**Product**
A floor-mounted six-axis industrial robot arm that loads and unloads turning centres, supplied with its handling tool.

**Who needs it**
Machining plants that order from our dealers' catalogue. Their operators lift heavy blanks by hand or wait for a crane. One arm should serve a lathe, a pallet and a gauging station.

**Volume and making**
- 600 a year.
- We machine, cut gears, work sheet metal, weld, paint and assemble. Outside suppliers cover casting, forging, moulding, heat treatment, electronics and drive components.

**Performance**
- Payload 100 kg, tool and workpiece together, with its centre of gravity up to 250 mm ahead of the flange and 250 mm off its axis.
- Reach 3010 mm, from the first axis to the wrist centre.
- Stations anywhere round the robot, with no dead sector. The hand can also pass overhead to the rear.
- At least 90°/s on the three main axes and 130°/s on the wrist axes.
- Returns to a taught point within 0.3 mm.
- Grips round blanks of 45 to 60 mm and can press them home in a chuck.

**Limits**
- At most 1300 kg with its tool.
- Foot and connections within 900 × 900 mm.
- Supply: three-phase 200 V, 5 kW on average; air at 6 bar.

**Fits**
- Tool flange to ISO 9409-1-125-6-M10, but with the 63 H7 centring bore of our customers' tools.

**Safety and environment**
- Holds its pose if power fails, and its workpiece if air fails.
- If control is lost at full speed and load, each main axis stops before links strike one another.
- Keeps its axis positions through a six-month shutdown.
- Works in coolant mist and chips.

# The design

**What the load asks of the joints**

The load's centre can lie 475 mm ahead of the wrist centre and 250 mm aside, so 537 mm away. Its 981 N then puts 527 N m on roll or bend, and 245 N m on twist.

The elbow carries about 3.5 kN m with the forearm level: 2.1 from the load, 0.9 from the wrist and about 0.5 from the rest. At full reach the shoulder sees about 8 kN m. These sums use estimated masses.

**Links that reach 3010 mm and fold over the top**

The shoulder stands 285 mm ahead of the swing axis. The lower arm is 1150 mm long, and the wrist centre lies 1590 mm along the forearm and 250 mm above the elbow. With the arm leaning 76° forward, the reach is 285 + 1150 sin 76° + √(1590² + 250²) = 3010 mm.

A parallel link would let the elbow motor sit low, but it stops the forearm from passing overhead. I put the elbow drive at the elbow and the lower arm at one side. Its inner face steps out from 72 to 220 mm from the middle plane as it rises, so the elbow can swing back to −170°.

**Balancing the shoulder**

The main motors give 28.4 N m. Through 201:1 at 80% efficiency that is 4.57 kN m, far short of 8. A counterweight on a 0.6 m lever would need some 600 kg and break the mass limit. Two nested coil springs pull on a crank 80 mm behind the shoulder instead.

Their rates add to about 556 N/mm. At 76° they are compressed 116 mm and pull 64 kN on a 79 mm lever, which takes off 5.1 kN m. The help is weaker near 30°, where the motor is left with about 4.5 kN m by estimate if the load's centre is near the flange, and 4.8 if it is at its furthest. That is slightly over its rating. The drive gives 11 kN m for a moment, but whether the motor stays cool enough is open.

The pull is one-sided. It acts about 140 mm from the middle of the shoulder's main bearings and tilts them with about 9 kN m. With a hard swing added I estimate 17, so that reducer is ordered with tapered rollers for 18 kN m. That leaves little room, so the tilt has to be worked out from the final masses before the order. The 45 mm crank pin sees 64 kN × 20 mm at its shoulder, or 143 MPa, so it is 42CrMo4. A steel stay ties the far balancer ear to the shoulder ring.

**Six drives**

All reducers are bought cycloidal units, because 0.3 mm at full reach is only a third of an arc minute. The swing motor stands beside its hollow reducer and drives it through 20 and 68 teeth. The 0.14 mm of play in that mesh is divided by 59 and leaves 0.07 mm at the wrist. The same mesh after the reducer would leave 4 mm.

Swing has no weight to lift. Its 11.4 kN m peak against an estimated 3100 kg m² reaches full speed in half a second. The elbow has 4.57 kN m against 3.5.

Wrist motors at the wrist would put 33 kg about 1.3 m further out and add 0.4 kN m to a shoulder that has none to spare. They stand just above the elbow, at the forearm's rear end, and drive three concentric tubes through the forearm. With the reducers, roll gets 813 N m, bend 913 and twist 617.

The three wheels have 50, 55 and 60 teeth, growing toward the front. Each motor can then be pushed in with its pinion on, clearing the wheels behind by 1 mm or more. In the opposite order the twist pinion would hit the roll wheel.

**A full circle with a hard stop**

A fixed lug and block would leave a dead sector. A lug under the turret therefore pushes a sliding dog along a trough in the base. At exactly 180° the dog is 35 mm off centre, and its 38 mm of travel gives another 0.5°.

An overrun carries 3100 × 1.92² / 2 = 5.7 kJ, and the motor may drive on at its peak. The dog's folding steel buffer bears 110 kN, so it needs 5.7 kJ / (110 − 11.4 / 0.299) kN = 79 mm. A fold of 65 mm would be used up. It folds by 90, since the inertia is an estimate. The lug reaches out to 320 mm, so that at the end of the fold its corner still meets the dog's nose 21 mm from the edge; 307 mm would leave 7. The rails that keep the dog down are 210 mm long, because it would slip out from under 160. The buffer's force at up to 319 mm radius twists the foot with 35 kN m, or 11 kN of shear on each of eight M20 anchors. Shoulder and elbow have folding buffers too.

**Castings, gears and plate at 600 a year**

Base, turret, lower arm and balancer housing are hollow shapes with bosses in many directions. Welding them would mean many fitted pieces and stress relief. Sand casting in ductile iron suits this volume, as a rule with 2° of draft and 3 mm of stock on machined faces. The lower arm has 13 mm walls, and its rear is dished to clear the balancer when it leans back.

Elbow housing, forearm and wrist fork are cast in aluminium A356, because iron there would overload the shoulder. Spur gears are hobbed from 16MnCr5 and hardened; bevel gears are bought. The drive tubes are turned from C45 and broached for their splines. Brackets and the socket box's plates are laser-cut sheet.

**The tool**

One end grips and the other pushes, so no tool change is needed. Half a turn of twist swaps them in 0.75 s at full speed. Three jaws close from 70 to 38 mm across. Two 20 mm aluminium plates form the corner that carries both ends, braced by a steel gusset on each side. The pusher's nose is a cup, and a 10 mm plate closes its mouth. Left open, it would miss blanks that stand less than its 118 mm out of the chuck.

**Cables, air and sealing**

Thirteen cables and an air line rise through a 73 mm tube in the swing reducer. Half a turn over 256 mm of straight length is 703° a metre, so they are torsion types for 900. All but the four for the turret's two motors run up outside the lower arm in a sleeve. No wire enters the wrist; two air lines cross it outside as a spiral hose.

Lip seals, O-rings and sealant close the gear rooms, and foam gaskets close the socket box. An 8 Ah battery at 1 mA keeps the encoder counts for 8000 hours.

**Assembly and service**

The base is anchored first, then come the swing reducer, turret, shoulder drive and lower arm. The balancer slides over its rod from behind, and its piston nut goes on through the lid. The elbow follows with its motor, then the forearm with its nested shafts, the wrist, the tool and the harness. Grease rooms have two ports, so fresh grease drives out the old. A 6 mm gauge pin sets the zero of each main axis, and one gauge bar those of the wrist.

**Check against the brief**

- **Payload:** to be tested. The shoulder is the tight joint: with the load's centre at its furthest it needs about 4.8 kN m against 4.57 rated, so it can move the load there, but must hold it on the brake in long pauses. The motor's rms torque over the heaviest cycle is still to be worked out; above 28.4 N m, a stronger balancer or motor is needed. The gripper's hold on the heaviest workpiece is to be tested too.
- **Reach:** met, 3010 mm.
- **All-round stations and overhead pass:** met, ±180° and −170° at the elbow.
- **Speed:** met by gearing, 110°/s against 90 on the main axes and at least 150°/s against 130 on the wrist. The fastest motor turns at about 3700 rpm, or 3800 when all the coupled wrist axes move at once, and is wound for 4000.
- **Repeatability:** to be tested.
- **Blanks:** gripping met, 38 to 70 mm for blanks of 45 to 60. Pressing home met for every blank that stands out of the chuck, since the pusher's nose is closed. Its plate, and the thicker wall that holds the plate's screws, take 1 kg off the workpiece's share of the payload.
- **Mass:** met, 1153 kg with the tool, of 1300 allowed.
- **Foot and connections:** met, about 770 × 755 mm over the sockets, which leaves some 145 mm behind them for the plugs.
- **Supply:** voltage met, since the motors make 160 V at full speed against the amplifiers' 190. Air met: the gripper is specified for 6 bar. The 5 kW average is to be tested, since the shoulder motor alone can give 11 kW for a moment.
- **Flange:** met, with six M10 on a 125 mm circle, a 63 H7 bore and a 10 mm dowel hole.
- **Power loss:** met. Each main brake holds 50 × 201 N m, about 10 kN m, against 4.8 at the shoulder and 3.5 at the elbow. The wrist brakes hold about 1220 N m on roll, 1380 on bend and 930 on twist, against 527, 527 and 245.
- **Air loss:** a check valve and a spring keep the jaws shut; to be tested.
- **Overrun:** swing not shown yet. If its motor drives on at peak torque, that takes 79 mm of the buffer's 90, but an inertia of about 3500 kg m² would use up the rest. It has to be computed from the final masses, and the buffer lengthened if need be. Shoulder and elbow are missed as yet, since their buffers are not sized for peak torque and the furthest load. At the elbow's front stop I estimate 17.5 mm of stroke needed with the load at the flange, where 18.7 is free; a load further out may use that up. Before release, the energy at each end of both ranges has to be worked out for that case, then the fold that each buffer needs and the room for it. That may cost these two axes some range, but none of the shoulder's 76° forward, which the reach needs. The model doesn't have this change yet: it still shows the shoulder and elbow buffers at their old size.
- **Six-month shutdown:** met, about eleven months.
- **Coolant and chips:** to be tested.

Some weak spots stay open. Buffers are renewed after a crash, and so is the elbow's cable bracket if that axis hits its front stop, until it is moved or reshaped to stay clear. The turret's ring is thick where no riser can stand, so the first castings are X-rayed there. The spiral hose outside the wrist can snag, and needs a guide or guard that the model lacks.

design.py (build123d, millimetres) builds the pieces and their assembly, and ends with product, the parts list, where each made piece names the folder of its shop programs. Its other words: bodies: what moves as one, the first standing still; joins: how the copies of a body hold; joints: a tree, each at 0 in the pose drawn; stops: copies that meet at the end of a range; loops: pins that close a linkage; couples: gears, screws, belts and cables; followers: pushed along until they touch; springs: their two ends; cables: drawn only; order: each copy with the way it comes from, and how far; show: about six seconds of the product at work; stands: false if it is held, hung or bolted down; mounted: what a wall, door or bench holds; pushed: stays until it is moved on; yearly: how many are made in a year; spec: the ratings, loads, sizes and flows of such a product; drives: what moves each axis; tools: tool points with their payload; tolerances: datums, sizes and fits that matter, by piece. Part 1 of 6:

FILE: design.py
"""Six-axis handling robot, long arm: 100 kg at 3010 mm."""
from functools import cache
from math import acos, atan, atan2, cos, degrees, hypot, pi, radians, sin, sqrt, tan
from types import SimpleNamespace as Sizes

from build123d import *


# ---------------------------------------------------------------- axes and pose
SHOULDER_X, SHOULDER_Z = 285, 650
ARM_LENGTH = 1150
ELBOW_OFFSET = 250
FOREARM_LENGTH = 1590
FLANGE_X = 225  # wrist centre to tool flange
SWING, SHOULDER, ELBOW, ROLL, BEND, TWIST = 15, -14, 75, 63, 104, -154  # degrees from the upright pose with level forearm
RANGES = dict(swing=(-180, 180), shoulder=(-60, 76), elbow=(-170, 80), roll=(-360, 360), bend=(-130, 130), twist=(-360, 360))

# ---------------------------------------------------------------- shop sizes
STOCK = 3  # on cast faces that are machined
DRAFT = 2
LEAD_IN = 0.8
EDGE_BREAK = 0.4  # on cut edges that a hand meets
PILOT_PLAY = 0.06  # taken off a spigot
PRESS, LIGHT_PRESS, BEARING_FIT = 0.04, 0.02, 0.012  # interference of a pressed hub, of a small one, and of a bearing on its k5 seat
DOWEL_SLOT = (4, 0.03)  # longer and wider than a dowel that stands beside a spigot
WARM_FIT = 0.05  # of a bearing in aluminium, which stays tight up to 65 C
BACKLASH, BEVEL_BACKLASH, SPLINE_PLAY = 0.07, 0.06, 0.05  # taken off each gear's teeth
SHIM = 0.5  # behind each bevel gear, picked to set its mesh
# Each axis is at its zero when a gauge pin enters a reamed hole in both its links; the wrist's four holes then lie in a row, for one gauge bar
ZERO_D, ZERO_DEPTH = 6, 8
DRAIN = 6  # width of a milled channel
PITCH = {3: 0.5, 4: 0.7, 5: 0.8, 6: 1, 8: 1.25, 10: 1.5, 12: 1.75, 16: 2}
CLEAR = {3: 3.4, 4: 4.5, 5: 5.5, 6: 6.6, 8: 9, 10: 11, 12: 13.5, 16: 17.5, 20: 22}
HEAD = {3: (5.5, 2.5), 4: (7, 3), 5: (8.5, 4), 6: (10, 5), 8: (13, 6), 10: (16, 8), 12: (18, 10), 16: (24, 14)}  # ISO 4762: head, socket
# DIN 6885 keys, with the depths of their seats in shaft and hub; form A has round ends, and form B square ones, for a seat that is open at the shaft's end.
TUBE_KEY = Sizes(form="A", width=5, height=5, length=16, seat=3, hub=2.3)  # on the thin tubes, whose pressed hubs share the torque
END_KEY = Sizes(form="B", width=5, height=5, length=16, seat=3, hub=2.3)  # mitre and side gears: 88 MPa at the twist's peak
BEVEL_KEY = Sizes(form="B", width=8, height=7, length=18, seat=4, hub=3.3)  # bevel wheel: 73 MPa at the bend's peak
PLUG, ACCESS_PLUG = (10, 1, 8, 14, 3), (20, 1.5, 14, 25, 4)  # DIN 908: thread, pitch, length, collar and its height


def circle(diameter, angles):
    return [(diameter / 2 * cos(radians(a)), diameter / 2 * sin(radians(a))) for a in angles]


def evenly(diameter, count):
    return circle(diameter, [(k + 0.5) * 360 / count for k in range(count)])


def three_groups(*rows):
    """Screws of a reducer's carrier, over its three posts. A row is: circle, screws in a group, angle between them."""
    return [p for d, n, step in rows for p in circle(d, [g + (k - (n - 1) / 2) * step for g in (0, 120, 240) for k in range(n)])]


def corners(width, height):
    return [(width / 2, height / 2), (-width / 2, height / 2), (-width / 2, -height / 2), (width / 2, -height / 2)]


def both_sides(points):
    """An outline from its half, mirrored about its first axis."""
    return [*points, *[(u, -v, *r) for u, v, *r in reversed(points) if v]]


def moved(points, du, dv):
    return [(u + du, v + dv, *r) for u, v, *r in points]


def rounded(points, radius):
    return [(u, v, radius) for u, v in points]


# ---------------------------------------------------------------- bought drives
# Lengths of a motor run back from its flange; pilot, hole circle and shaft are those of the 180 and 130 servo flanges. Each has a shaft seal against the gears' grease.
# Both are wound for 4000 rpm, with about 0.7 N m/A: at the axes' full speed, 3700 rpm, they make 160 V against the amplifiers' 190, and still give their rated torque.
# Watts is what they give without a pause; for the seconds of a move, a main motor gives 11 kW at that speed.
MAIN_MOTOR = Sizes(square=180, flange=18, pilot=114.3, circle=200, screw=12, shoulder=6, shaft=35, reach=79, key=(10, 3, 56), end_screw=8,
                   rotor=110, body=150, brake=(156, 195), encoder=(104, 235), power_socket=32, torque=28.4, peak=71, brake_torque=50, watts=4500, amps=(40, 100), kg=29, cable=14)
WRIST_MOTOR = Sizes(square=130, flange=12, pilot=110, circle=145, screw=8, shoulder=8, shaft=22, reach=45, key=(6, 2.5, 28), end_screw=6,
                    rotor=72, body=105, brake=(112, 140), encoder=(90, 175), power_socket=26, torque=8.3, peak=23.3, brake_torque=10, watts=1300, amps=(12, 34), kg=11, cable=10)
ENCODER_SOCKET, SOCKET_HEIGHT = 22, 12
MOTOR_RECESS = 4  # depth of the seat for a motor's pilot
EFFICIENCY = 0.8
# Lengths of a reducer run back from its carrier's output face; peak is the torque that it bears in starting and stopping.
# Input is the size of the two ball bearings that carry its input gear; those of shoulder and elbow sit on the motor's shaft, with the sun ahead of its end:
# 16 teeth against planets of 80, and 40 pins, make 201. The shoulder's planets lie in pockets of the output face, between the groups of screws.
# The shoulder's main bearings are tapered rollers. The balancer tilts them with 8.7 kN m, and with the swing's peak torque that makes 17.
SHOULDER_TILT, SHOULDER_THRUST = 18000, 70000  # N m and N across the axis that they bear in service; twice that for a moment
SWING_REDUCER = Sizes(ratio=60, peak=12250, kg=100, length=150, carrier=350, bearing=396, body=416, case=(11, 135), flange=480, seat=(20, 80), bore=112, crank=36,
                      case_screw=16, case_holes=evenly(448, 16), screw=16, holes=three_groups((300, 4, 11)), post=23, pilot=None, o_ring=(410, 4), input="6824")
SHOULDER_REDUCER = Sizes(ratio=201, peak=11025, kg=72, length=123, carrier=290, bearing=324, body=340, case=(12, 114), flange=390, seat=(12, 70), bore=55, crank=34, sun=24, race=23, planets=-22,
                         case_screw=12, case_holes=evenly(364, 24), screw=16, holes=three_groups((256, 4, 14), (196, 2, 18)), post=28, pilot=None, o_ring=(335, 3), input=None)
ELBOW_REDUCER = Sizes(ratio=201, peak=7840, kg=44, length=130, carrier=218, bearing=254, body=270, case=(9, 115), flange=325, seat=(62, 90), bore=55, crank=26, sun=20,
                      case_screw=12, case_holes=evenly(300, 16), screw=16, holes=three_groups((188, 4, 17.5), (128, 2, 26)), post=35, pilot=None, o_ring=(265, 3), input=None)
ROLL_REDUCER = Sizes(ratio=51, peak=1960, kg=11, length=99, carrier=128, bearing=146, body=156, case=(8, 82), flange=190, seat=(16, 48), bore=52, crank=11,
                     case_screw=8, case_holes=evenly(173, 12), screw=8, holes=three_groups((108, 4, 16)), post=32, pilot=(72, 5), o_ring=(152, 2.5), input="6811")
BEND_REDUCER = Sizes(ratio=51, peak=1960, kg=13, length=84, carrier=140, bearing=170, body=186, case=(8, 70), flange=222, seat=(36, 62), bore=28, crank=16,
                     case_screw=8, case_holes=evenly(205, 16), screw=10, holes=three_groups((118, 3, 18)), post=28, pilot=(98, 4), o_ring=(182, 2.5), input="6906")
TWIST_REDUCER = Sizes(ratio=65, peak=1030, kg=4, length=55, carrier=100, bearing=122, body=134, case=(4, 42), flange=168, seat=(13, 27), bore=20, crank=11,
                      case_screw=6, case_holes=evenly(151, 16), screw=8, holes=three_groups((82, 5, 22)), tapped=15, post=36, pilot=None, o_ring=(130, 2.5), input="6904")
PLANET, FIRST_STAGE, INPUT_STEM = 10, 5, 32  # width of a reducer's planets; their ratio to the sun at shoulder and elbow; the stem that carries the shoulder's sun
BEARINGS = {"6902": (15, 28, 7), "6003": (17, 35, 10), "6903": (17, 30, 7), "6904": (20, 37, 9), "6005": (25, 47, 12), "6906": (30, 47, 9), "6008": (40, 68, 15),
            "6910": (50, 72, 12), "6811": (55, 72, 9), "6012": (60, 95, 18), "6912": (60, 85, 13), "6916": (80, 110, 16), "6824": (120, 150, 16)}
STUB_NEEDLES = (17, 23, 12)
# The balancer pulls 65 kN at most. Its eye has a sealed double row of rollers, C 95 kN and C0 140 kN, and each trunnion a sealed spherical plain bearing, C 270 kN.
EYE_BEARING, TRUNNION_BEARING = (45, 75, 40), Sizes(bore=40, outside=62, inner=28, outer=22, ball=53)
SEAL_OVERSIZE = 0.2  # of a lip seal's rubber jacket over its bore
TUBE_SEAL, INPUT_SEAL, SHAFT_SEAL, FORK_SEAL, WIPER = (85, 110, 12), (55, 72, 8), (60, 85, 8), (80, 100, 7), (50, 60, 7)
CIRCLIPS = {"6916": Sizes(groove=114, slot=4.15, t=4, width=9, lug=10.4, gap=14, hole=3.5),  # DIN 472, by the bearing that each keeps in its bore
            "6008": Sizes(groove=71, slot=2.65, t=2.5, width=6.1, lug=7.8, gap=12, hole=3),
            "6005": Sizes(groove=49.5, slot=1.85, t=1.75, width=4.4, lug=6.4, gap=10, hole=2.5)}
NIPPLE = Sizes(thread=5.5, flats=11, body=3, head=6.5, cone=7.5)
# The end stops are steel crash buffers, renewed after a crash. They stay rigid under a drive's peak torque (38, 51 and 42 kN at swing, shoulder and elbow),
# and fold at an even force in an overrun. The swing's are sized for full speed and load with the motor driving on at peak torque. Those of shoulder and elbow are there to stop
# the lower arm before the balancer and the forearm before the turret, but aren't yet sized for peak torque and the furthest load. Forces in kN
SWING_BUFFER = Sizes(d=48, wall=4, length=140, stroke=90, rigid=85, force=110)
BUFFER = Sizes(d=48, wall=4.7, length=62, stroke=36, rigid=85, force=140)
ELBOW_BUFFER = Sizes(d=34, wall=4, length=40, stroke=20, rigid=65, force=120)
BUFFER_STUD = (10, 9)

# ---------------------------------------------------------------- base
FOOT_QUARTER = [(335, 0), (335, 170, 300), (386, 300, 40), (380, 350, 30), (342, 364, 30), (190, 318, 300), (0, 318)]  # y, x, blend
FOOT_UNDERSIDE, FOOT_TOP = 4, 35
FOOT_PADS, FOOT_PAD_D = corners(544, 600), 120
ANCHORS, ANCHOR_SEAT, ANCHOR_BOLT, ANCHOR_WASHER = corners(480, 650) + corners(610, 550), 33, Sizes(thread=20, flats=30, head=12.5), (21, 37, 3)
FOOT_DOWELS, FOOT_DOWEL_D = corners(660, 690), 16  # they bring the robot back to its place on the floor plate
RIM_R, RIM_WALL, RIM_TOP, TROUGH_Z = 315, 13, 52, 40
TROUGH_HOLES, TROUGH_HOLE_D = [(x, y) for x, y in evenly(552, 8) if x > -200], 24
NECK_R, NECK_WALL, NECK_TOP = 240, 24, 195
BASE_FLOOR = (95, 113)  # under the swing reducer
SOCKET_BOX = Sizes(rear=-355, depth=90, width=264, top=170, wall=17, floor=22)
BOX_WALL_THICKNESS, EARTH_AT = 56, (-36, 122)  # between the box and the base's hollow
# A split frame seals and grips each cable where it leaves the box; cut-out and holes of size 24 B
ENTRY_Z, ENTRY_FRAME, ENTRY_PITCH, ENTRY_ROWS = 57, (147, 58, 17), 15.5, (-9, 9)
ENTRY_CABLES = ((10, 10, 10, 14, 14, 14, 9), (8, 7, 7, 7, 7, 7, 7))
EARTH_WASHER, LUG_SHEET, LUG_BARREL, LUG_LENGTH = (6.4, 11, 0.7), 1, 5.6, 18
PLATE_Z, PLATE_SHEET, PLATE_SIZE, PLATE_SCREWS = 87, 5, (260, 154), [(u, v) for u in (-121, 121) for v in (-58, 0, 58)]
COVER_V, COVER_SIZE, COVER_WINDOW = 41, (208, 68), (170, 48)  # the battery cover lies over a window in the connector plate
COVER_SCREWS = moved(corners(190, 44), 0, COVER_V)
GASKET_SHEET, GASKET_FITTED, GASKET_WINDOW = 3, 2, (224, 131)  # closed-cell nitrile foam under both
BASE_SOCKETS = [(-26, -42), (72, -38)]  # motor power; encoders and user signals
POWER_FLANGE, POWER_CUT_OUT, POWER_HOLES = (140, 43), (113, 35), corners(130, 32)  # rectangular bulkhead housing, size 24 B
SIGNAL_SOCKET_D, SIGNAL_HOLES, AIR_INLET, AIR_THREAD = 44, corners(44, 44), (-26, -7), 16
BOARD_SIZE, BOARD_SHEET, BOARD_AT, BOARD_HOLES, BOARD_LIFT = (70, 44), 1.6, (-46, COVER_V), corners(60, 34), 12
BOARD_INLET, BOARD_OUTLET = (22, 9), (-24, -4)
BATTERY_AT, BATTERY_HOLES = (46, COVER_V), [(-30, 0), (30, 0)]
CABLE_TUBE_BORE, CABLE_TUBE_FOOT, CABLE_TUBE_TOP, CABLE_TUBE_FLANGE, CABLE_TUBE_HOLES = 73, 91, 346, (112, 4), evenly(100, 4)
SEAL_TAPER = (80.5, 6)  # DIN 3760, at the tube's top
GUARD_BUSH = Sizes(bore=64, flange=84, height=6, length=14)  # in each end of the tube
SOCKET_DEPTH, BATTERY_HEIGHT, UNIT_FLANGE, BULKHEAD_LENGTH = 12, 30, 4, 30
# The swing's stop: a lug under the turret slides a dog along a trough on the socket box, until one of its two buffers meets the trough's end just past half a turn
STOP_X, STOP_TOWER, STOP_TOWER_TOP, STOP_FLOOR, STOP_DRAIN = -299, (112, 418), 236, 168, 8
DOG_BODY, DOG_NOSE, DOG_WEB, DOG_POCKET, DOG_TRAVEL, DOG_PLAY = (62, 86, 66), (40, 32, 38), 20, 56, 38, 1.5  # across, along and high; travel to each side
DOG_TROUGH = DOG_WEB + 2 * (SWING_BUFFER.length + DOG_TRAVEL)
RAIL_X, RAIL_SHEET, RAIL_LENGTH, RAIL_HOLES = (22, 54), 16, 210, [(44, y) for y in (-80, -40, 0, 40, 80)]  # two rails keep the dog down to the end of a buffer's fold; from the trough's middle
SWING_LUG = Sizes(radii=(280, 320), width=38, z=255)  # it reaches past the disc's rim, to meet the dog to the end of a buffer's fold
TURRET_FEET, TURRET_FOOT = circle(570, (112.5, 247.5)), 30  # with the lug they carry the casting on the mill's table, and are cut off last
STOP_TOWER_FOOT, STOP_TOWER_DRAFT, NECK_FREE = SOCKET_BOX.top - 20, 1, 150  # the neck's rim is clear of the tower up to this angle
SWING_ZERO = circle(560, [155.5])  # in the middle of the trough's inner wall

# ---------------------------------------------------------------- turret
SWING_FACE = NECK_TOP + SWING_REDUCER.seat[1]
SWING_CLOCK = 70  # direction of the first group of screws
SWING_SCREW_SEAT, SWING_NOTCH = 220, 36
SWING_DOWEL, SWING_DOWEL_AT, SWING_DOWEL_PROUD = (12, 30), circle(310, [145]), 12  # beside a post and clear of the planets, where an anvil backs the carrier
DISC_R, DISC_Z, DOME_R, DOME_Z = 310, (277, 303), 188, 340
DISC_HOLES = circle(580, [*range(45, 151, 15), *range(240, 346, 15)])
LIFTING_BOSS = (328, 238, -62)  # z, x, y
DISC_PAD, DISC_PAD_HEIGHT = rounded([(-50, -180), (-50, -268), (66, -262), (88, -160)], 8), 12  # under the harness
GEAR_ROOM_R, GEAR_ROOM_TOP = 112, 322
SWING_MODULE, CENTRE_TEETH, SWING_PINION_TEETH = 3, 68, 20
SWING_CENTRES = SWING_MODULE * (CENTRE_TEETH + SWING_PINION_TEETH) / 2
SWING_MOTOR_ANGLE, SWING_MOTOR_Z, SWING_PAD = 130, 382, Sizes(square=188, corner=24, height=90, draft=1)
SLEEVE_FLANGE, SLEEVE_BORE, SLEEVE_TOP, CENTRE_GEAR_HOLES = 150, 92, 12, evenly(124, 8)
CENTRE_GEAR_WIDTH, CENTRE_GEAR_RECESS, CENTRE_GEAR_SEAT = 32, 3, 23
SWING_PINION_LENGTH, SWING_PINION_WIDTH, SWING_PINION_SHANK = 90, 34, 50
SWING_WASHER, SWING_WASHER_SUNK = (8.4, 42, 6), 5
SHOULDER_FACE = -75  # y of the carrier's face
SHOULDER_SEAT = SHOULDER_FACE + SHOULDER_REDUCER.seat[1]
MOTOR_GAP, MOTOR_WALL, INPUT_FLOOR = dict(shoulder=32, elbow=88), 20, 7  # between a main reducer and its motor; under the motor; ahead of the shaft's end
SHOULDER_MOTOR_Y = SHOULDER_FACE + SHOULDER_REDUCER.length + MOTOR_GAP["shoulder"]
RING_R, RING_BACK, CHEEK_R, CHEEK_BACK, CHEEK_BOSS = 232, 38, 198, 60, (128, 124)  # the boss under the motor: radii at its foot and its top
RING_HOLES, SHOULDER_ZERO = circle(432, [-45, *range(0, 76, 15), *range(105, 166, 15)]), circle(432, [90])
SHOULDER_STOP = Sizes(radii=(199, 241), faces=(-10, 173), span=14, y=-60)
PEDESTAL = [(296, 128, 268, -44, 128), (350, 122, 318, -20, 92), (420, 112, 385, -4, 64), (520, 100, 455, 2, 34)]  # z, x from and to, y from and to
PEDESTAL_ROOM = [(262, 204, 250, -20, 104), (305, 192, 254, -18, 100), (350, 148, 294, 2, 70), (392, 138, 336, 12, 52)]
TRUNNION_X, TRUNNION_Z, BALANCER_Y = -345, 608, -148
EAR_GAP, EAR_THICKNESS, EAR_BOSS_R = 157, 30, 62  # gap: from the balancer's middle
NEAR_EAR = [(-395, 600, 20), (-360, 665, 20), (-200, 640, 60), (-120, 684, 8), (-72, 680, 8), (-34, 590, 8), (-44, 440, 8), (-225, 425, 30), (-372, 545, 30)]
EAR_LUGS, EAR_LUG_SIZE = [(-196, -146, 547), (-134, -88, 529), (-166, -100, 452)], (22, 33)  # x from and to, z of the top; high and proud
EAR_RIM = [(-118, 683), (-72, 679), (-35, 590), (-45, 442), (-62, 442), (-53, 587), (-83, 663), (-126, 667)]
FAR_EAR = [(-395, 600, 20), (-350, 668, 20), (-294, 706, 20), (-204, 706, 14), (-204, 436, 100), (-168, 380), (-168, 292), (-300, 292), (-385, 520, 100)]
# A stay from the far ear to the shoulder's ring takes the balancer's pull past the swing reducer's screws; its own screws are of class 12.9, and hold by friction.
STAY_Z, STAY_ENDS, STAY_HEIGHT, STAY_SHEET, STAY_PAD = 662, (-284, 78), 80, 16, 70
STAY_PAD_OUTLINE = rounded(corners(STAY_PAD, STAY_HEIGHT + 2), 10)
STAY_HOLES = [(end + way * u, v) for end, way in zip(STAY_ENDS, (1, -1)) for u, v in ((21, -19), (21, 19), (53, 0))]
CRADLE = [(290, -285, -175, -165, -60), (370, -262, -120, -255, -190), (446, -246, -50, -329, -281)]
PLINTH = [(-150, 62), (-290, 44, 10), (-290, -66, 40), (-222, -196, 30), (-140, -196, 20), (-104, -130)]  # carries both ears into the dome
CROSS_RIB = [(-322, 470), (-130, 292), (30, 292), (30, 470), (8, 470), (-60, 420, 80), (-235, 420, 80), (-300, 520), (-322, 520)]
CROSS_RIB_X, CROSS_RIB_THICKNESS = -250, 26  # of its rear face, behind which the balancer's collar swings
# The cables lie loose from the socket box to the clip on the turret, and bend under and over the cable tube with these radii
TRUNK_BENDS, TRUNK_STRAIGHT = (73, 80), (100, 356)
HARNESS_D, CLAMP_TAB, CLAMP_BAND = 52, 18, (36, 1.5)
CLIP_POST = (TRUNK_STRAIGHT[1] + TRUNK_BENDS[1] - HARNESS_D / 2 - 2, -HARNESS_D / 2 - CLAMP_TAB, -TRUNK_BENDS[1])  # z, x, y

# ---------------------------------------------------------------- lower arm
# z, then x of the rear edge, the side's front edge, the front and the inner rear edge, then y of the side, the crease and the inner face
ARM_ROWS = [(40, -176, 126, 181, -172, -241, -182, -72), (130, -148, 124, 190, -134, -245, -188, -72), (250, -116, 120, 184, -78, -251, -198, -72),
            (370, -114, 76, 164, -72, -263, -208, -74), (500, -120, 44, 138, -88, -279, -216, -88), (670, -130, 22, 130, -104, -296, -238, -140),
            (760, -136, 20, 128, -112, -312, -255, -168), (830, -138, 24, 128, -118, -312, -264, -180), (930, -140, 34, 108, -125, -311, -278, -210),
            (1040, -143, 80, 130, -135, -310, -286, -220), (1120, -144, 110, 144, -140, -310, -290, -220)]
ARM_WALL, ARM_EDGE, ARM_HOLLOW = 13, 12, (110, 990)
ARM_ARCH = [(-200, 235), (-125, 215), (-75, 172, 30), (10, 196, 150), (118, 156, 150), (200, 70), (-200, 70)]  # closes the hollow over the hub's pocket
# The rear wall is dished round the balancer's barrel and rod, as they stand when the arm leans back on its folded buffer
ARM_DISH = Sizes(lean=-68, gap=4, cone=325, blend=40, rim=3)  # cone: how far from the trunnions it begins to narrow to the rod
ARM_DISH_TIE = 60  # inside, the pocket's back and the lug's foot run on this far, into the dished wall
HUB_R, HUB_BACK, POCKET_R, POCKET_FLOOR = 190, -68, 168, -105
HUB_SLOPE = [(-260, 175), (-205, 100), (-112, -195), (-260, -195)]  # y, z: what is cut away under the pocket's hood
ROD_WAY, ROD_WAY_Y, HOOD_END = [(-260, 240), (-148, 202), (-100, 120), (0, 0), (20, -260), (-260, -260)], (-116, -186), 82
SHOULDER_CLOCK, ELBOW_CLOCK = 10, 30
HEAD_R, HEAD_Y, HEAD_RECESS_R, HEAD_FLOOR = 152, (-315, -215), 118, -288
ELBOW_FACE = -250
ARM_WINDOW, ARM_PORT, ARM_LUG = (-8, 512, 128, 78), (-76, 905, 46), (-124, 474, 54)  # x, z, sizes
ARM_LUG_Y = -268
ARM_POCKET, ARM_POCKET_Y = rounded([(-25, 262), (42, 262), (50, 346), (-36, 346)], 12), -228
ARM_POCKET_BACK, ARM_POCKET_BACK_HEIGHT = [(-42, 250), (56, 250), (62, 358), (-48, 358)], 34
ARM_BAND, ARM_BAND_Y = rounded([(-62, 613), (30, 613), (26, 643), (-62, 643)], 5), -299
CORE_WINDOWS = [(30, 330), (5, 720)]  # on the inner face
CLAMP_HOLE, CLAMP_PAD = (-18, 790), (-18, 806, 64, 118)  # x, z, sizes
CLAMP_PAD_OUTLINE, ARM_PLUG_SEAT = rounded(corners(*CLAMP_PAD[2:]), 8), 30
PLATE_PAD, PLATE_PAD_X = rounded([(-155, 90), (-107, 90), (-107, 172), (-155, 172)], 3), 192  # for the rating plate
HUB_NIPPLE = (80, 306)  # radius and angle
SHELF_Y, SHELF_Z, SHELF_HOLES = -270, 408, [(-52, 0), (28, 0)]
HUB_RIM_HOLES, HEAD_RIM_HOLES = circle(358, [-70, -100, -130]), circle(256, [30, 90, 150, 290])  # tapped, for lifting eyes
HUB_JACK_HOLES, HEAD_JACK_HOLES = circle(260, [94, 214, 334]), circle(188, [90, 210, 330])  # tapped, to press the arm off its reducers
SHOULDER_LUG = Sizes(radius=222, half=22.4, y=-12, buffer_y=-37, depth=50)  # half: the angle from its middle to the face of each buffer
LUG_FOOT, LUG_FOOT_Y = rounded([(-52, 178), (52, 178), (52, 266), (-52, 266)], 12), (-98, -68)  # spreads the lug's load in the wall
ELBOW_LUG = Sizes(radii=(168, 202), half=9.3, y=-167)
ELBOW_LUG_FOOT, ELBOW_LUG_FOOT_Y = rounded(corners(110, 74), 12), (-220, -206)  # ties the lug to the head and spreads its load in the wall
CRANK, CRANK_ANGLE = 80, 184
# The crank pin stands on a flange of its own, which eight screws press on with 75 MPa against 31 from the full pull
PIN_D, PIN_SEAT, PIN_FLANGE, PIN_SPIGOT, PIN_SCREWS, PIN_SUNK, PIN_END = 45, -101, (110, 21), (50, 18), evenly(84, 8), 12, 31
SUPPORT_HEAD, SUPPORT_HEAD_D, SUPPORT_SEAT, SUPPORT_THICKNESS, SUPPORT_SPIGOT = (38, 196), 96, -232, 20, (40, 4)
SUPPORT_SCREWS, SUPPORT_SUNK, SUPPORT_BOSS, SUPPORT_BOSS_R, SUPPORT_WIDTH = circle(62, [0, 80, -80]), 11, (-216, -174), 48, 42

# ---------------------------------------------------------------- balancer; z runs from the trunnions toward the crank
SHELL_R, BARREL_R, SHELL_BORE_R = 145, 138, 126
SHELL_REAR, SPRING_SEAT, NOSE_Z, NOSE_R = -175, 290, 365, 55
COLLAR_Z, TRUNNION_FACE, TRUNNION_PLAY = (48, 66), 152, 0.2
COLLAR_HOLES = corners(2 * BARREL_R - 44, 2 * SHELL_R - 44)
TRUNNION_SHANK, TRUNNION_FLANGE, TRUNNION_CAP, TRUNNION_HOLES = 56, (104, 12), (62, 18), evenly(80, 4)
LID_HOLES, LID_THICKNESS, LID_TOP, LID_CROWN_R = evenly(271, 8), 16, 25, 123
LID_JACK_HOLES, LID_CAP = circle(150, (0, 180)), (72, 9)  # two jack screws hold the springs while the piston's nut goes on through the middle
ROD_FLATS = (46, 24)  # across and long, for a spanner
ROD_D, ROD_LENGTH, ROD_THREAD, ROD_THREAD_PITCH, ROD_END, ROD_TAIL = 50, 548, 30, 2, 34, 54  # length: between its shoulders
BUSH_D, BUSH_LENGTH, BUSH_FLANGE, BUSH_GROOVE = 66, 70, (84, 12), 11  # groove: for grease, this far behind the flange
BUSH_FIT, ROD_PLAY = 0.06, 0.12  # pressing in takes 0.04 of the play, and the rod's chrome 0.04
PISTON_R, PISTON_THICKNESS, PISTON_RIM, SPRING_FREE = 122, 25, -16, 455
OUTER_SPRING, INNER_SPRING = Sizes(outer=244, wire=36, coils=5.5), Sizes(outer=162, wire=26, coils=8)
SPRING_GRADE = "51CrV4, ground bar, tempered to 1600 MPa"  # both springs are shot-peened
EYE_R, EYE_WIDTH, EYE_SHANK, EYE_NECK, EYE_SPACER = 52, 48, 118, 56, (56, 6)

# ---------------------------------------------------------------- elbow housing; x runs along the forearm
ELBOW_SEAT = ELBOW_FACE + ELBOW_REDUCER.seat[1]
ELBOW_MOTOR_Y = ELBOW_FACE + ELBOW_REDUCER.length + MOTOR_GAP["elbow"]
ELBOW_FLANGE_R, ELBOW_FLANGE_BACK, ELBOW_HUB_R, ELBOW_HUB_BACK = 185, -137, 164, -85
MOTOR_NECK, MOTOR_NECK_BORE = 176, 150  # square, under the elbow motor
MOTOR_NECK_OUTLINE = rounded(corners(MOTOR_NECK, MOTOR_NECK), 20)
ELBOW_FLANGE_HOLES, ELBOW_ZERO = circle(346, range(105, 346, 20)), circle(354, [270])
ELBOW_STOP = Sizes(radii=(168, 202), faces=(0.7, 89.3), short=14, y=-202, height=52, buffer_y=-184)  # faces: of its buffers; the cast arc ends this short of them
GUSSET = [(-10, 176), (28, 216, 20), (206, 324, 10), (222, 324), (222, 60), (140, -60)]
BEAM = [(0, -120), (135, -70, 40), (222, 50, 30), (222, 220), (40, 220, 20), (-20, 140)]
STRUT = [(130, -40), (318, 62, 12), (318, 230), (205, 230), (190, 90), (130, 30)]
ELBOW_RIB, ELBOW_RIB_Z = [(96, -150), (96, -106), (165, -69, 40), (222, -69), (222, -150)], (208, 232)  # between the wrist motors
GUSSET_Y, STRUT_Y, BEAM_Y = (-147, -158), (-100, -144), (-106, -148)
HARNESS_WINDOW, WRIST_MOTOR_PAD = (260, 94, 66), 119
MOTOR_FACE_X, GEAR_ROOM_X, CASE_FRONT, GEAR_CASE_R = 200, (223, 316), 336, 114
# The wheels grow toward the front, so that each pinion passes those behind its own
WRIST_MODULE, WRIST_CENTRES, WHEEL_TEETH = 2, 85, dict(twist=50, bend=55, roll=60)
PINION_TEETH = {axis: 2 * WRIST_CENTRES // WRIST_MODULE - teeth for axis, teeth in WHEEL_TEETH.items()}
MOTOR_ANGLES = dict(twist=142, bend=38, roll=270)  # round the forearm's axis
WHEEL_X = dict(twist=227, bend=249, roll=271)  # rear face of each wheel
WHEEL_SEALS = dict(twist=(35, 52, 7), bend=(52, 72, 8), roll=(75, 95, 10))  # on each wheel's nose; they keep the grease in the gear case
WHEEL_SEAL_X = dict(twist=249, bend=280, roll=318)  # of their open sides
WHEEL_WIDTH, PINION_WIDTH, PINION_SHANK, SWING_PINION_WAY = 18, 22, 38, 76
PINION_ROOMS = dict(twist=(80, 261), bend=(72, 285), roll=(72, 312))  # diameter, and x of the front end
JOURNAL_SPIGOT, JOURNAL_END = 15, 321  # a journal in the roll pinion runs in a bearing in the front wall
PINION_WASHER, SIDE_WASHER = (6.4, 32, 4), (5.3, 20, 1.5)
PINION_LENGTHS = {axis: WHEEL_X[axis] + (WHEEL_WIDTH + PINION_WIDTH) // 2 - MOTOR_FACE_X - WRIST_MOTOR.shoulder for axis in MOTOR_ANGLES}
VALVE_PLATE_Z, VALVE_BOSSES, CASE_BOSS_D = 382, [(232, -14), (232, 50), (312, -14), (312, 50)], 24
CASE_PLUGS, CASE_CLAMP_HOLES = [(270, 292), (296, 250)], circle(200, [210, 330])  # the holes bolt the case to the mill's table
BRACKET_X, BRACKET_Y, BRACKET_Z, BRACKET_SCREWS = 318, -400, 109, [(-108, 94), (-84, 124)]
EYE_BOLT, EYE_BOLT_AT = Sizes(thread=12, length=20.5, collar=30, ring=(30, 54), height=53), (330, 0, 108)  # DIN 580

# ---------------------------------------------------------------- forearm
ROLL_FACE = 1400
FOREARM_FRONT = ROLL_FACE - ROLL_REDUCER.seat[1]
FOREARM_SPIGOT, FOREARM_FLANGE, FOREARM_HOLES = (130, 6), (220, 16), evenly(190, 12)
FOREARM_JACK_HOLES = circle(205, (30, 150, 210, 330))  # tapped, to press the forearm off its seat and to bolt it to its fixture
NOSE_LUG, NOSE_LUG_HOLES = (150, 113, 16), corners(126, 204)  # wide, reach and thick: two cast lugs bolt the nose to the fixture, and are cut off last
AIR_CLIP_D, AIR_CLIP_WIDTH, AIR_CLIP_X, AIR_CLIP_R = 13, 24, 1322, 103  # a boss under the nose holds the air lines ahead of their coil
FOREARM_DOWEL, FOREARM_DOWEL_AT, FOREARM_DOWEL_PROUD, FOREARM_WASHER = (8, 16), circle(190, [90]), 5, (10.5, 20, 2)
RETAINER_D, RETAINER_BORE, RETAINER_LENGTH, RETAINER_HOLES = 126, 86, 12, evenly(112, 4)  # holds the roll tube's bearing in the warm aluminium, and its seal
FOREARM_SKIN = [(80, 355.5, 4), (80, 468), (81, 470), (81, 514, 2), (83, 516, 2), (83, 537, 3), (67, 540, 3), (62, 1100, 600), (64.3, 1144), (65.3, 1146), (67.5, 1186), (66.6, 1188),
                (69, 1232, 5), (95, 1240, 8), (95, 1303), (94.2, 1304), (95, 1305)]  # radius, x, blend
NOSE_NOTCHES, NOSE_NOTCH = circle(196, range(0, 360, 30)), (16, 9)
FOREARM_ROOM = [(42, 356, 3), (66, 358, 8), (66, 512, 12), (53, 540, 20), (48, 1100), (55, 1248, 8), (78, 1252, 4), (78, 1263, 4), (36, 1264, 3)]
FOREARM_WALL_X, FOREARM_PLUG_X, FOREARM_ZERO_X = 1278, 1290, 1322
FRONT_BEARING_X, FRONT_HUB = 1270, (104, 1293)  # of the roll tube
# Three tubes, one in the other: outside, bore, seats of bearing and wheel, x of the rear end
# A plain pilot leads each spline in, and they meet their tubes one after the other, the innermost first.
# The outside is the bearings' shoulder, flat to 67.2, 45.2 and 28.2 across.
DRIVE_TUBES = dict(roll=Sizes(d=68, bore=48, seat=60, hub=59, rear=310, bearing="6012", teeth=50, module=1, spline=20, pilot=6),
                   bend=Sizes(d=46, bore=31, seat=40, hub=39, rear=274, bearing="6008", teeth=33, module=1, spline=24, pilot=8),
                   twist=Sizes(d=29, bore=13, seat=25, hub=24, rear=227, bearing="6005", teeth=18, module=0.8, spline=20, pilot=20))
TUBE_LENGTH, HOB_RUN_OUT, TUBE_PLUG, CHIP_ROOM = 985, 12, 10, 8  # chip room: a groove behind each spline, deeper than its teeth, in which the broach runs out
TUBE_BEARING_X = dict(twist=261, bend=294, roll=330)
TUBE_KEY_X = {axis: (tube.rear + TUBE_BEARING_X[axis]) / 2 for axis, tube in DRIVE_TUBES.items()}

# ---------------------------------------------------------------- wrist; from the wrist centre
WRIST_REAR = ROLL_FACE - FOREARM_LENGTH
WRIST_R, WRIST_WAIST, WRIST_SIDE, WRIST_NECK, WRIST_PORT_BOSS = 70, 58, 52, (104, 88), 19
NECK_PAD, NECK_PAD_X, FORK_ZERO_X, FLANGE_ZERO_Z = (48, 36, 2), -122, 170, 9
BEND_PINION, BEND_WHEEL = Sizes(module=3, teeth=20, mate=30, face=16), Sizes(module=3, teeth=30, mate=20, face=16)
MITRE = Sizes(module=2.5, teeth=20, mate=20, face=10)
MITRE_FRONT, MITRE_WEB, MITRE_BACK, MITRE_BORE, MITRE_HUB = 14, (21, 30), 33, 14, 24  # front and back: the end and the shoulder of its shaft
BEVEL_WHEEL_Y, BEVEL_WHEEL_WEB, BEVEL_WHEEL_BORE, BEVEL_WHEEL_HUB = (26.5, 49), (29, 38), 25, 40
HUB_PROUD = 0.5  # of a hub past its shaft's end, so that the end screw clamps it
STUB_FRONT, STUB_SHOULDER, STUB_REAR_BEARING, STUB_SEAT, STUB_BORE, STUB_BODY = 59, 82, 173, 42, 20, 56
SIDE_MODULE, SIDE_TEETH, SIDE_GEAR_Y = 2, 58, (100, 114)
SIDE_CENTRES, CROSS_SHAFT_END = SIDE_MODULE * SIDE_TEETH, SIDE_GEAR_Y[1] - HUB_PROUD
HUB_D, HUB_SPIGOT, HUB_TOP, HUB_SCREW_SEAT, HUB_HOLES = 80, 56, 96, 90, evenly(68, 4)
HUB_BEARINGS, FORK_BEARING = (MITRE_BACK, 84), 72  # y of their inner faces
FORK_RING_R, FORK_RING_INNER, FORK_CHEEK_INNER, NOSE_RADIUS, BRIDGE_R = 116, -66, 55, 84, 42
FORK_RING_ARC, FORK_NOSE_ARC = (20, 340), (56, 304)  # where their rims stand free of the bridge and the side case
TWIST_FACE = 205
TWIST_SEAT = TWIST_FACE - TWIST_REDUCER.seat[1]
# to clear the gears and the reducer
SIDE_CASE = both_sides([(-79, 0), (-78, 42, 16), (-42, 80, 16), (158, 80, 16), (194, 42, 16), (195, 0)])
SIDE_SCREWS = circle(147, [105, 152, 208, 255]) + moved(circle(147, [75, 28, -28, -75]), SIDE_CENTRES, 0)
SIDE_COVER_HEIGHT, BEND_COVER_HEIGHT, BEND_COVER_FLANGE = 36, 34, 12
BEND_COVER_PORTS, GEAR_COVER_PORTS = [(0, 0), (-52, 0)], [(SIDE_CENTRES / 2, 30), (SIDE_CENTRES / 2, -30)]
# Rim, threads and dowel hole of ISO 9409-1-125-6-M10, with the 63 H7 centring bore of robots of this class
TOOL_FLANGE_D, TOOL_BORE, TOOL_BORE_DEPTH, TOOL_HOLES, TOOL_DOWEL = 160, 63, 8, evenly(125, 6), circle(125, [0])
# Its fifteen screws lie round that bore and hold 1550 N m by friction, with 21 kN left in each
FLANGE_HOLE, FLANGE_SCREW_SUNK, FLANGE_DOWEL, FLANGE_DOWEL_AT = 40, 9, (6, 14), circle(56, [0])  # the dowel stands between two planets, where an anvil backs the carrier
# The twist reducer's carrier is open in its middle, for the anvil under its input gear; a cap in the flange keeps the grease in
FLANGE_CAP, FLANGE_CAP_Z = (FLANGE_HOLE, 7), 3

# ---------------------------------------------------------------- double-ended tool: a three-jaw gripper above, a pusher with a guard disc below
TOOL_PLATE, TOOL_REACH, TOOL_PLATE_SCREWS = (178, 148, 20), 85, (-76, -35, 35, 76)  # reach: from the flange to the tool's axis
EDGE_DOWEL, EDGE_DOWELS, EDGE_DOWEL_DEPTH = (8, 30), (-56, 56), 14  # between the two plates
GUSSET_SHEET, GUSSET_ROWS = 6, ((-55, -10, 35), (40, 85, 130))  # screws along the tool plate, and along the gripper plate from the flange
GRIPPER_D, GRIPPER_HEIGHT, GRIPPER_PILOT, GRIPPER_HOLES = 165, 80, 40, evenly(130, 4)
JAW_ANGLES, JAW_OPEN, JAW_STROKE, SLIDER_HEIGHT, JAW_HOLES = (270, 30, 150), 35, 16, 12, [(42, 0), (62, 0)]
JAW, JAW_FINGER, JAW_FOOT, JAW_SLEEVE = (104, 34, 100), 30, 36, (14, 3)  # centring sleeves round its screws
CHECK_VALVE = (44, 24, 16)
STEM_D, STEM_BORE, STEM_SEAT, STEM_SPIGOT, STEM_LENGTH, STEM_HOLES = 92, 52, 54, (90, 3), 325, evenly(76, 4)
TOOL_DISC_D, TOOL_DISC_SHEET, TOOL_NOSE_D, TOOL_NOSE_LENGTH, TOOL_NOSE_FLOOR = 320, 6, 174, 130, 12
TOOL_NOSE_WALL, NOSE_PLATE, NOSE_PLATE_SUNK, NOSE_PLATE_HOLES = 12, 10, 5, evenly(160, 6)  # the plate closes the nose's mouth, so that it meets short blanks too

# ---------------------------------------------------------------- sheet parts: the head lies at x < 0; each leg is a bend's angle and the flat length after it
BRACKET_CLAMP, SHELF_CLAMP, SHELF_RISE, LEG_CORNER = (-94, -21), (54, -24), 18, 5
BRACKET_SLANT, BRACKET_SPARE_HOLES = 70, [(-58, -46), (-62, 2)]
BRACKET_TOOL_ROOM = 40  # the inner edges are broken from here on, where the tool's holder clears the head
BAND_D, BANDS = 3.5, [(34, 72), (30, 52), (70, 104)]  # ties past the two clips on the lower arm and the one at the elbow
ELBOW_BRACKET = Sizes(t=6, r=8, width=62, head=[(-92, 6, 10), (-112, -12, 10), (-92, -48, 10), (-40, -72, 10), (-8, -31)][::-1],
                      legs=[(BRACKET_SLANT, 228), (90 - BRACKET_SLANT, 100)])
SHELF = Sizes(t=4, r=5, width=120, head=rounded([(-30, -60), (-30, 60)], 5), legs=[(90, 72), (-90, 92)])
VALVE_PLATE = Sizes(t=5, r=5, width=140, head=rounded([(-395, -70), (-395, 70)], 8), legs=[(90, 70)])
VALVE_PLATE_AT = (480, 28)
JUNCTION_BOX, JUNCTION_BOX_AT, JUNCTION_BOX_HOLES = (190, 110, 92), (-294, 12), [(-78, -36), (-78, 36), (10, -36), (10, 36)]
VALVE_BLOCK, VALVE_FOOT, VALVE_BLOCK_AT, VALVE_BLOCK_HOLES = (84, 100, 70), 7, (-108, -12), [(0, -40), (0, 40)]
HOSE_PORTS, HOSE_D, HOSE_THREAD = [(42, -20), (42, 16)], 28, 20
GUN_AT, GUN_TURN, GUN_LEAN = (-213, -415, 242), 221, 24  # a blow gun hangs on a branch of the air line
GUN_BODY = rounded([(-11, -62), (13, -62), (15, -150), (33, -176), (39, -236), (30, -242), (-30, -178), (-32, -152), (-13, -145)], 4)
BOX_FOOT, BOX_WALL, BOX_LID, BOX_LID_SCREWS = 12, 3, 14, corners(174, 94)


# ================================================================ work planes; each one's z points out of the work
def top(z, x=0, y=0):
    return Plane((x, y, z), (1, 0, 0), (0, 0, 1))


def under(z, x=0, y=0):
    return Plane((x, y, z), (1, 0, 0), (0, 0, -1))


def right(y, x=0, z=0):
    return Plane((x, y, z), (1, 0, 0), (0, -1, 0))

def left(y, x=0, z=0):
    return Plane((x, y, z), (1, 0, 0), (0, 1, 0))


def front(x, y=0, z=0):
    return Plane((x, y, z), (0, 1, 0), (1, 0, 0))


def rear(x, y=0, z=0):
    return Plane((x, y, z), (0, 1, 0), (-1, 0, 0))


def second_axis(plane):
    """Patterns keep their hand on both faces of a wall."""
    return plane.y_dir if max(plane.y_dir, key=abs) > 0 else -plane.y_dir


def on(plane, points):
    return [Plane(plane.origin + plane.x_dir * u + second_axis(plane) * v, plane.x_dir, plane.z_dir) for u, v in points]


def clocked(plane, angle):
    return Plane(plane.origin, plane.x_dir * cos(radians(angle)) + second_axis(plane) * sin(radians(angle)), plane.z_dir)


def turned_by(points, angle):
    return [(u * cos(radians(angle)) - v * sin(radians(angle)), u * sin(radians(angle)) + v * cos(radians(angle)), *r) for u, v, *r in points]


# ================================================================ features
def outline(points):
    """A closed sketch; a third number rounds that corner."""
    with BuildSketch() as sketch:
        area = sum(a[0] * b[1] - b[0] * a[1] for a, b in zip(points, [*points[1:], points[0]]))
        Polygon(*[p[:2] for p in (points if area > 0 else points[::-1])], align=None)
        for u, v, radius in (p for p in points if len(p) == 3):
            fillet(sketch.vertices().sort_by_distance((u, v, 0))[0], radius)
    return sketch.sketch.face()


def spun(profile, plane=Plane.XY, mode=Mode.ADD):
    """Revolves a profile of (radius, height) about the plane's z."""
    revolve(plane.location * Plane.XZ.location * outline(profile), Axis(plane.origin, plane.z_dir), mode=mode)


def pad(plane, points, height, mode=Mode.ADD, draft=0):
    extrude(plane.location * outline(points), height, dir=plane.z_dir, taper=draft, mode=mode)


def boss(planes, diameter, length, mode=Mode.ADD, draft=0):
    """A round boss whose top lies in the plane."""
    for plane in planes if isinstance(planes, list) else [planes]:
        spun([(0, 0), (diameter / 2, 0), (diameter / 2 + length * tan(radians(draft)), -length), (0, -length)], plane, mode)


def arc_pad(plane, radii, first, last, height, mode=Mode.ADD):
    start = clocked(plane, first if plane.y_dir.dot(second_axis(plane)) > 0 else last)
    section = outline([(radii[0], 0), (radii[1], 0), (radii[1], height), (radii[0], height)])
    revolve(start.location * Plane.XZ.location * section, Axis(plane.origin, plane.z_dir), last - first, mode=mode)


CUTS = []  # the machined features of the piece that is being built, in their order


def cut(kind, places, profile, **sizes):
    places = places if isinstance(places, list) else [places]
    with BuildPart() as tool:
        spun(profile)
    with Locations(*[p.location for p in places]):
        add(tool.part, mode=Mode.SUBTRACT)
    CUTS.append(Sizes(kind=kind, places=places, **sizes))


def faced(places, diameter, inner=0, stock=STOCK, inward=False):
    cut("face", places, [(inner / 2, 0), (diameter / 2, 0), (diameter / 2, stock), (inner / 2, stock)], d=diameter, inner=inner, stock=stock, inward=inward)


def faced_flat(plane, width, height, stock=STOCK):
    pad(plane, rounded(corners(width, height), 10), stock, Mode.SUBTRACT)
    CUTS.append(Sizes(kind="flat", places=[plane], width=width, height=height, stock=stock))


def spot_faced(places, diameter, stock):
    cut("spot", places, [(0, 0), (diameter / 2, 0), (diameter / 2, stock), (0, stock)], d=diameter, stock=stock)


def bored(places, diameter, depth, cored=0, lead=LEAD_IN, fit=True, angle=45):
    r = diameter / 2
    mouth = [(r, -lead / tan(radians(angle))), (r + lead, 0)] if lead else [(r, 0)]
    cut("bore", places, [(0, -depth), (r, -depth), *mouth, (0, 0)], d=diameter, depth=depth, cored=cored, lead=lead, fit=fit, angle=angle)


def reducer_bore(place, reducer, depth, rough=0):
    """Its lead-in is slender, and wider than the O-ring."""
    bored(place, reducer.body, depth, reducer.body - 2 * STOCK - rough, 0.4 * reducer.o_ring[1], angle=30)


def undercut(place, inner, outer, width, inside):
    """A groove in a bore, or the back of a flange; it lies under the plane."""
    cut("undercut", place, [(inner / 2, 0), (outer / 2, 0), (outer / 2, -width), (inner / 2, -width)], inner=inner, outer=outer, width=width, inside=inside)


def channel(place, first, last, depth):
    """Along the plane's x, between the middles of its round ends."""
    with BuildSketch(place) as slot:
        SlotCenterPoint(((first + last) / 2, 0), (last, 0), DRAIN)
    extrude(slot.sketch, -depth, mode=Mode.SUBTRACT)
    CUTS.append(Sizes(kind="channel", places=[place], first=first, last=last, d=DRAIN, depth=depth))


def spigot(plane, diameter, length, outer):
    r = diameter / 2
    cut("spigot", plane, [(r - LEAD_IN, 0), (r, -LEAD_IN), (r, -length), (outer / 2, -length), (outer / 2, 0)], d=diameter, depth=length, outer=outer)


def round_rim(place, diameter, inside=False, arc=(0, 360)):
    """Of the edges round the plane's origin, the one nearest to this diameter, with the metal on its right."""
    radii = [edge.radius for edge in edges().filter_by(GeomType.CIRCLE) if (edge.arc_center - place.origin).length < 0.01]
    rim = Edge.make_circle(min(radii, key=lambda r: abs(2 * r - diameter)), place, *arc)
    return place, [rim if inside else rim.reversed()]


def pad_rim(place, points, keep=lambda edge: True):
    """The edges round a pad, with the metal on their right."""
    rim = [edge.reversed() for edge in (place.location * outline(points)).outer_wire().order_edges()[::-1]]
    first = next((k for k, edge in enumerate(rim) if not keep(edge)), 0)
    return place, [edge for edge in rim[first:] + rim[:first] if keep(edge)]


def broken(*rims, behind=False):
    """Chamfers the rims of machined faces; behind, on the back of a flange that lies over the plane."""
    wedges = []
    for place, rim in rims:
        up = -place.z_dir if behind else place.z_dir
        for edge in rim:
            out = place.z_dir.cross(edge % 0)
            section = Face(Wire.make_polygon([edge @ 0 + (out * u + up * v) * EDGE_BREAK for u, v in ((-2, 1), (1, 1), (1, -2))]))
            if edge.geom_type == GeomType.LINE:
                wedges.append(Solid.extrude(section, edge @ 1 - edge @ 0))
            else:
                axis = Axis(edge.arc_center, (edge @ 0 - edge.arc_center).cross(edge % 0))
                wedges.append(Solid.revolve(section, round(degrees(edge.length / edge.radius), 9), axis))
        CUTS.append(Sizes(kind="rim", places=[place], edges=rim, behind=behind))
    add(wedges, mode=Mode.SUBTRACT)


def drilled(places, diameter, depth):
    cut("drill", places, [(0, 0), (diameter / 2, 0), (diameter / 2, -depth), (0, -depth - 0.3 * diameter)], d=diameter, depth=depth)


def reamed(places, diameter, depth):
    cut("ream", places, [(0, 0), (diameter / 2, 0), (diameter / 2, -depth), (0, -depth)], d=diameter, depth=depth)


def tapped(places, thread, depth, pitch=None, drill_to=None):
    pitch = pitch or PITCH[thread]
    core, drill_to = round((thread - pitch) * 10 + 0.01) / 10, drill_to or depth + 2 * pitch
    profile = [(0, 0), (thread / 2, 0), (thread / 2, -depth), (core / 2, -depth), (core / 2, -drill_to), (0, -drill_to - 0.3 * core)]
    cut("tap", places, profile, d=thread, pitch=pitch, depth=depth, core=core, drill_to=drill_to)


def tapped_through(places, thread, thickness):
    tapped(places, thread, thickness + 2.5 * PITCH[thread])


def deburred(places, diameter):
    """Countersinks the mouths of holes that stay open."""
    radius = diameter / 2 + EDGE_BREAK
    cut("sink", places, [(0, EDGE_BREAK), (radius + EDGE_BREAK, EDGE_BREAK), (0, -radius)], d=diameter)


def counterbored(places, thread, sunk, depth):
    spot_faced([p.offset(-sunk) for p in places], HEAD[thread][0] + 1.5, sunk)
    drilled([p.offset(-sunk) for p in places], CLEAR[thread], depth - sunk + 1)


def contour(start, steps, hand, lead):
    """Radius and z along a stepped diameter, with a lead-in on each outer corner; hand is 1 outside and -1 in a bore."""
    points, sizes = [], [(None, None), *[(step[0], step[::2][-1]) for step in steps], (None, None)]
    for (_, end, *_), (_, before), (first, last), (after, _) in zip(steps, sizes, sizes[1:], sizes[2:]):
        for d, z, other, way in ((first, start, before, 1), (last, end, after, -1)):
            proud = first == last and (other is None or hand * (d - other) > 3 * lead)
            points += ([(d / 2 - hand * lead, z), (d / 2, z + way * lead)] if proud else [(d / 2, z)])[::way]
        start = end
    return list(dict.fromkeys(points))


def turned(start, outside, inside=(), lead=0.5):
    """A turned body from z = start; each step is a diameter and the z where it ends; it tapers to a third number."""
    outer, inner = contour(start, outside, 1, lead), contour(start, inside, -1, lead)
    spun(outer + (inner[::-1] or [(0, outside[-1][1]), (0, start)]))
    CUTS.append(Sizes(kind="turned", outer=outer, inner=inner))


def ring(inner, outer, start, end, mode=Mode.ADD):
    spun([(inner / 2, start), (outer / 2, start), (outer / 2, end), (inner / 2, end)], mode=mode)


def hexagon(plane, flats, height, mode=Mode.ADD):
    pad(plane, circle(flats / cos(radians(30)), range(0, 360, 60)), height, mode)


def slotted(place, length, width, depth):
    """Closed at both ends, along the plane's x."""
    with BuildSketch(place) as slot:
        SlotOverall(length, width)
    extrude(slot.sketch, -depth, mode=Mode.SUBTRACT)
    CUTS.append(Sizes(kind="slot", places=[place], length=length, d=width, depth=depth))


def keyseat(radius, z):
    """A closed seat for a key along the shaft, on its +x side."""
    slotted(Plane((radius, 0, z), (0, 0, 1), (1, 0, 0)), TUBE_KEY.length, TUBE_KEY.width, TUBE_KEY.seat)


def open_keyseat(radius, end, inward, key):
    """The cutter runs out past the shaft's end."""
    slotted(Plane((radius, 0, end + inward * (key.length / 2 - 1)), (0, 0, 1), (1, 0, 0)), key.length + key.width + 2, key.width, key.seat)


def dowel_slot(plane, at, diameter, proud):
    """It points to the spigot, which centres the piece; the dowel only keeps it from turning."""
    place, = on(plane, at)
    slotted(Plane(place.origin, place.origin - plane.origin, plane.z_dir), diameter + DOWEL_SLOT[0], diameter + DOWEL_SLOT[1], proud + 1)


def keyway(bore, start, end, width=TUBE_KEY.width, rise=TUBE_KEY.hub):
    pad(top(start), [(0, -width / 2), (bore / 2 + rise, -width / 2), (bore / 2 + rise, width / 2), (0, width / 2)], end - start, Mode.SUBTRACT)
    CUTS.append(Sizes(kind="keyway", width=width, to=bore / 2 + rise, start=start, end=end))


def key_on_shaft(shaft, z, width, rise, length):
    with BuildSketch(Plane((shaft / 2 - 2, 0, z), (0, 0, 1), (1, 0, 0))) as key:
        SlotOverall(length, width)
    extrude(key.sketch, rise + 2)


def flank(module, teeth, thinner, steps=5):
    """Radius and half the tooth's angle, from root to tip, of a 20 degree involute."""
    involute = lambda a: tan(a) - a
    pitch = module * teeth / 2
    base, root, tip = pitch * cos(radians(20)), pitch - 1.25 * module, pitch + module
    half = (pi * module / 2 - thinner) / (2 * pitch) + involute(radians(20))
    radii = [max(base, root) + (tip - max(base, root)) * (k / (steps - 1)) ** 1.3 for k in range(steps)]
    return [(root, half)] * (root < base) + [(r, half - involute(acos(min(base / r, 1)))) for r in radii]


def toothed(module, teeth, start, end, thinner=BACKLASH):
    """Cuts spur teeth into a blank, with a tooth on +x."""
    side, step, gaps = flank(module, teeth, thinner), 2 * pi / teeth, []
    for k in range(teeth):
        one, other = ([Vector(r * cos(k * step + a), r * sin(k * step + a), start) for r, a in half] for half in (side, [(r, step - a) for r, a in side]))
        beyond = [Vector(p.X * 1.1, p.Y * 1.1, start) for p in (one[-1], other[-1])]
        curves = [Edge.make_three_point_arc(*points[-5::2]) for points in (one, other)]
        gaps.append(Face(Wire([*curves, *Wire.make_polygon([one[-1], *beyond, other[-1]], False).edges(),
                               *Wire.make_polygon([*one[-5::-1], *other[:-4]], False).edges()])))
    extrude(gaps, end - start, dir=(0, 0, 1), mode=Mode.SUBTRACT)
    CUTS.append(Sizes(kind="teeth", module=module, teeth=teeth, start=start, end=end, backlash=thinner))


def spline_hole(tube):
    """The outline of a broached involute spline: the shaft's, with play."""
    side = [(max(r, tube.bore / 2 - 0.2), a) for r, a in flank(tube.module, tube.teeth, -SPLINE_PLAY, 3)[-3:]]
    side[-1] = (side[-1][0] + 0.2, side[-1][1] * 0.8)
    tooth = [(r, -a) for r, a in side] + side[::-1]
    return [(round(r * cos(t), 3), round(r * sin(t), 3)) for k in range(tube.teeth) for r, a in tooth for t in [2 * pi * k / tube.teeth + a]]


def meshing(direction, angle, teeth, mate):
    """The angle of a spur gear that lies in this direction from one at this angle."""
    return direction + 180 + (direction - angle) * teeth / mate + 180 / mate


def legs_of(sheet):
    """The underside of each flat of a bent part, with its origin where that flat begins; the head comes first."""
    places = [Location()]
    for (angle, _), run in zip(sheet.legs, [0, *[length for _, length in sheet.legs]]):
        pivot = sheet.t + sheet.r if angle > 0 else -sheet.r
        places.append(places[-1] * Pos(run, 0, pivot) * Rot(0, -angle, 0) * Pos(0, 0, -pivot))
    return [Plane(p) for p in places]


def pierced(sheet, flats):
    for k, x, y, diameter in sheet.holes:
        boss(Plane(flats[k].location * Pos(x, y, sheet.t)), diameter, sheet.t, Mode.SUBTRACT)


def folded(sheet):
    half, flats = sheet.width / 2, legs_of(sheet)
    pad(flats[0], [(0, -half), *sheet.head, (0, half)], sheet.t)
    for k, (angle, length) in enumerate(sheet.legs, 1):
        root = flats[k].location * Plane.YZ.location * outline([(-half, 0), (half, 0), (half, sheet.t), (-half, sheet.t)])
        pivot = flats[k].origin + flats[k].z_dir * (sheet.t + sheet.r if angle > 0 else -sheet.r)
        revolve(root, Axis(pivot, (0, angle, 0)), abs(angle))
        corner = (LEG_CORNER,) * (k == len(sheet.legs))
        pad(flats[k], [(0, -half), (length, -half, *corner), (length, half, *corner), (0, half)], sheet.t)
    pierced(sheet, flats)


def side_rims(sheet):
    """The long edges of a bent part, on either side, with the metal on their right."""
    rims = []
    for side in (left(sheet.width / 2), right(-sheet.width / 2)):
        band = faces().filter_by(lambda face: all(side.contains(tuple(v), 0.01) for v in face.vertices())).sort_by(SortBy.AREA)[-1]
        for wire in Wire.combine([edge for edge in band.edges() if abs(edge.length - sheet.t) > 0.01]):
            rim = wire.order_edges()
            backwards = band.is_inside(rim[0] @ 0.5 + side.z_dir.cross(rim[0] % 0.5))
            rims.append((side, [edge.reversed() for edge in rim[::-1]] if backwards else rim))
    return rims


def between(rows, z):
    """A row at z on a smooth curve through the given rows that never overshoots them."""
    k = max(0, min(len(rows) - 2, sum(r[0] <= z for r in rows) - 1))
    rate = lambda i, c: (rows[i + 1][c] - rows[i][c]) / (rows[i + 1][0] - rows[i][0])

    def slope(i, c):
        p, q = rate(max(i - 1, 0), c), rate(min(i, len(rows) - 2), c)
        return 2 * p * q / (p + q) if p * q > 0 else 0

    h = rows[k + 1][0] - rows[k][0]
    t = (z - rows[k][0]) / h
    return [(1 + 2 * t) * (1 - t) ** 2 * rows[k][c] + t * (1 - t) ** 2 * h * slope(k, c)
            + t * t * (3 - 2 * t) * rows[k + 1][c] + t * t * (t - 1) * h * slope(k + 1, c) for c in range(len(rows[0]))]


def lofted(sections, mode=Mode.ADD):
    """A smooth body through (plane, outline) pairs."""
    add(Solid.make_loft([(plane.location * outline(points)).outer_wire() for plane, points in sections]), mode=mode)


def lofted_post(rows, radius, mode=Mode.ADD):
    lofted([(top(z), rounded([(x0, y0), (x1, y0), (x1, y1), (x0, y1)], radius)) for z, x0, x1, y0, y1 in rows], mode)


# ================================================================ where the links stand
BASE = Rot(0, 0, -SWING)
TURRET = Location()
ARM = Pos(SHOULDER_X, 0, SHOULDER_Z) * Rot(0, SHOULDER, 0)
UPPER = ARM * Pos(0, 0, ARM_LENGTH) * Rot(0, ELBOW, 0)
WRIST = UPPER * Pos(FOREARM_LENGTH, 0, ELBOW_OFFSET) * Rot(ROLL, 0, 0)
FORK = WRIST * Rot(0, BEND, 0)
TOOL = FORK * Rot(TWIST, 0, 0)
(CRANK_AT,) = circle(2 * CRANK, [CRANK_ANGLE])
CRANK_PIN = (ARM * Pos(CRANK_AT[0], BALANCER_Y, CRANK_AT[1])).position
TRUNNIONS = Vector(TRUNNION_X, BALANCER_Y, TRUNNION_Z)
ROD_REACH = (CRANK_PIN - TRUNNIONS).length
BALANCER = Plane(TRUNNIONS, Vector(0, 1, 0).cross(CRANK_PIN - TRUNNIONS), CRANK_PIN - TRUNNIONS).location
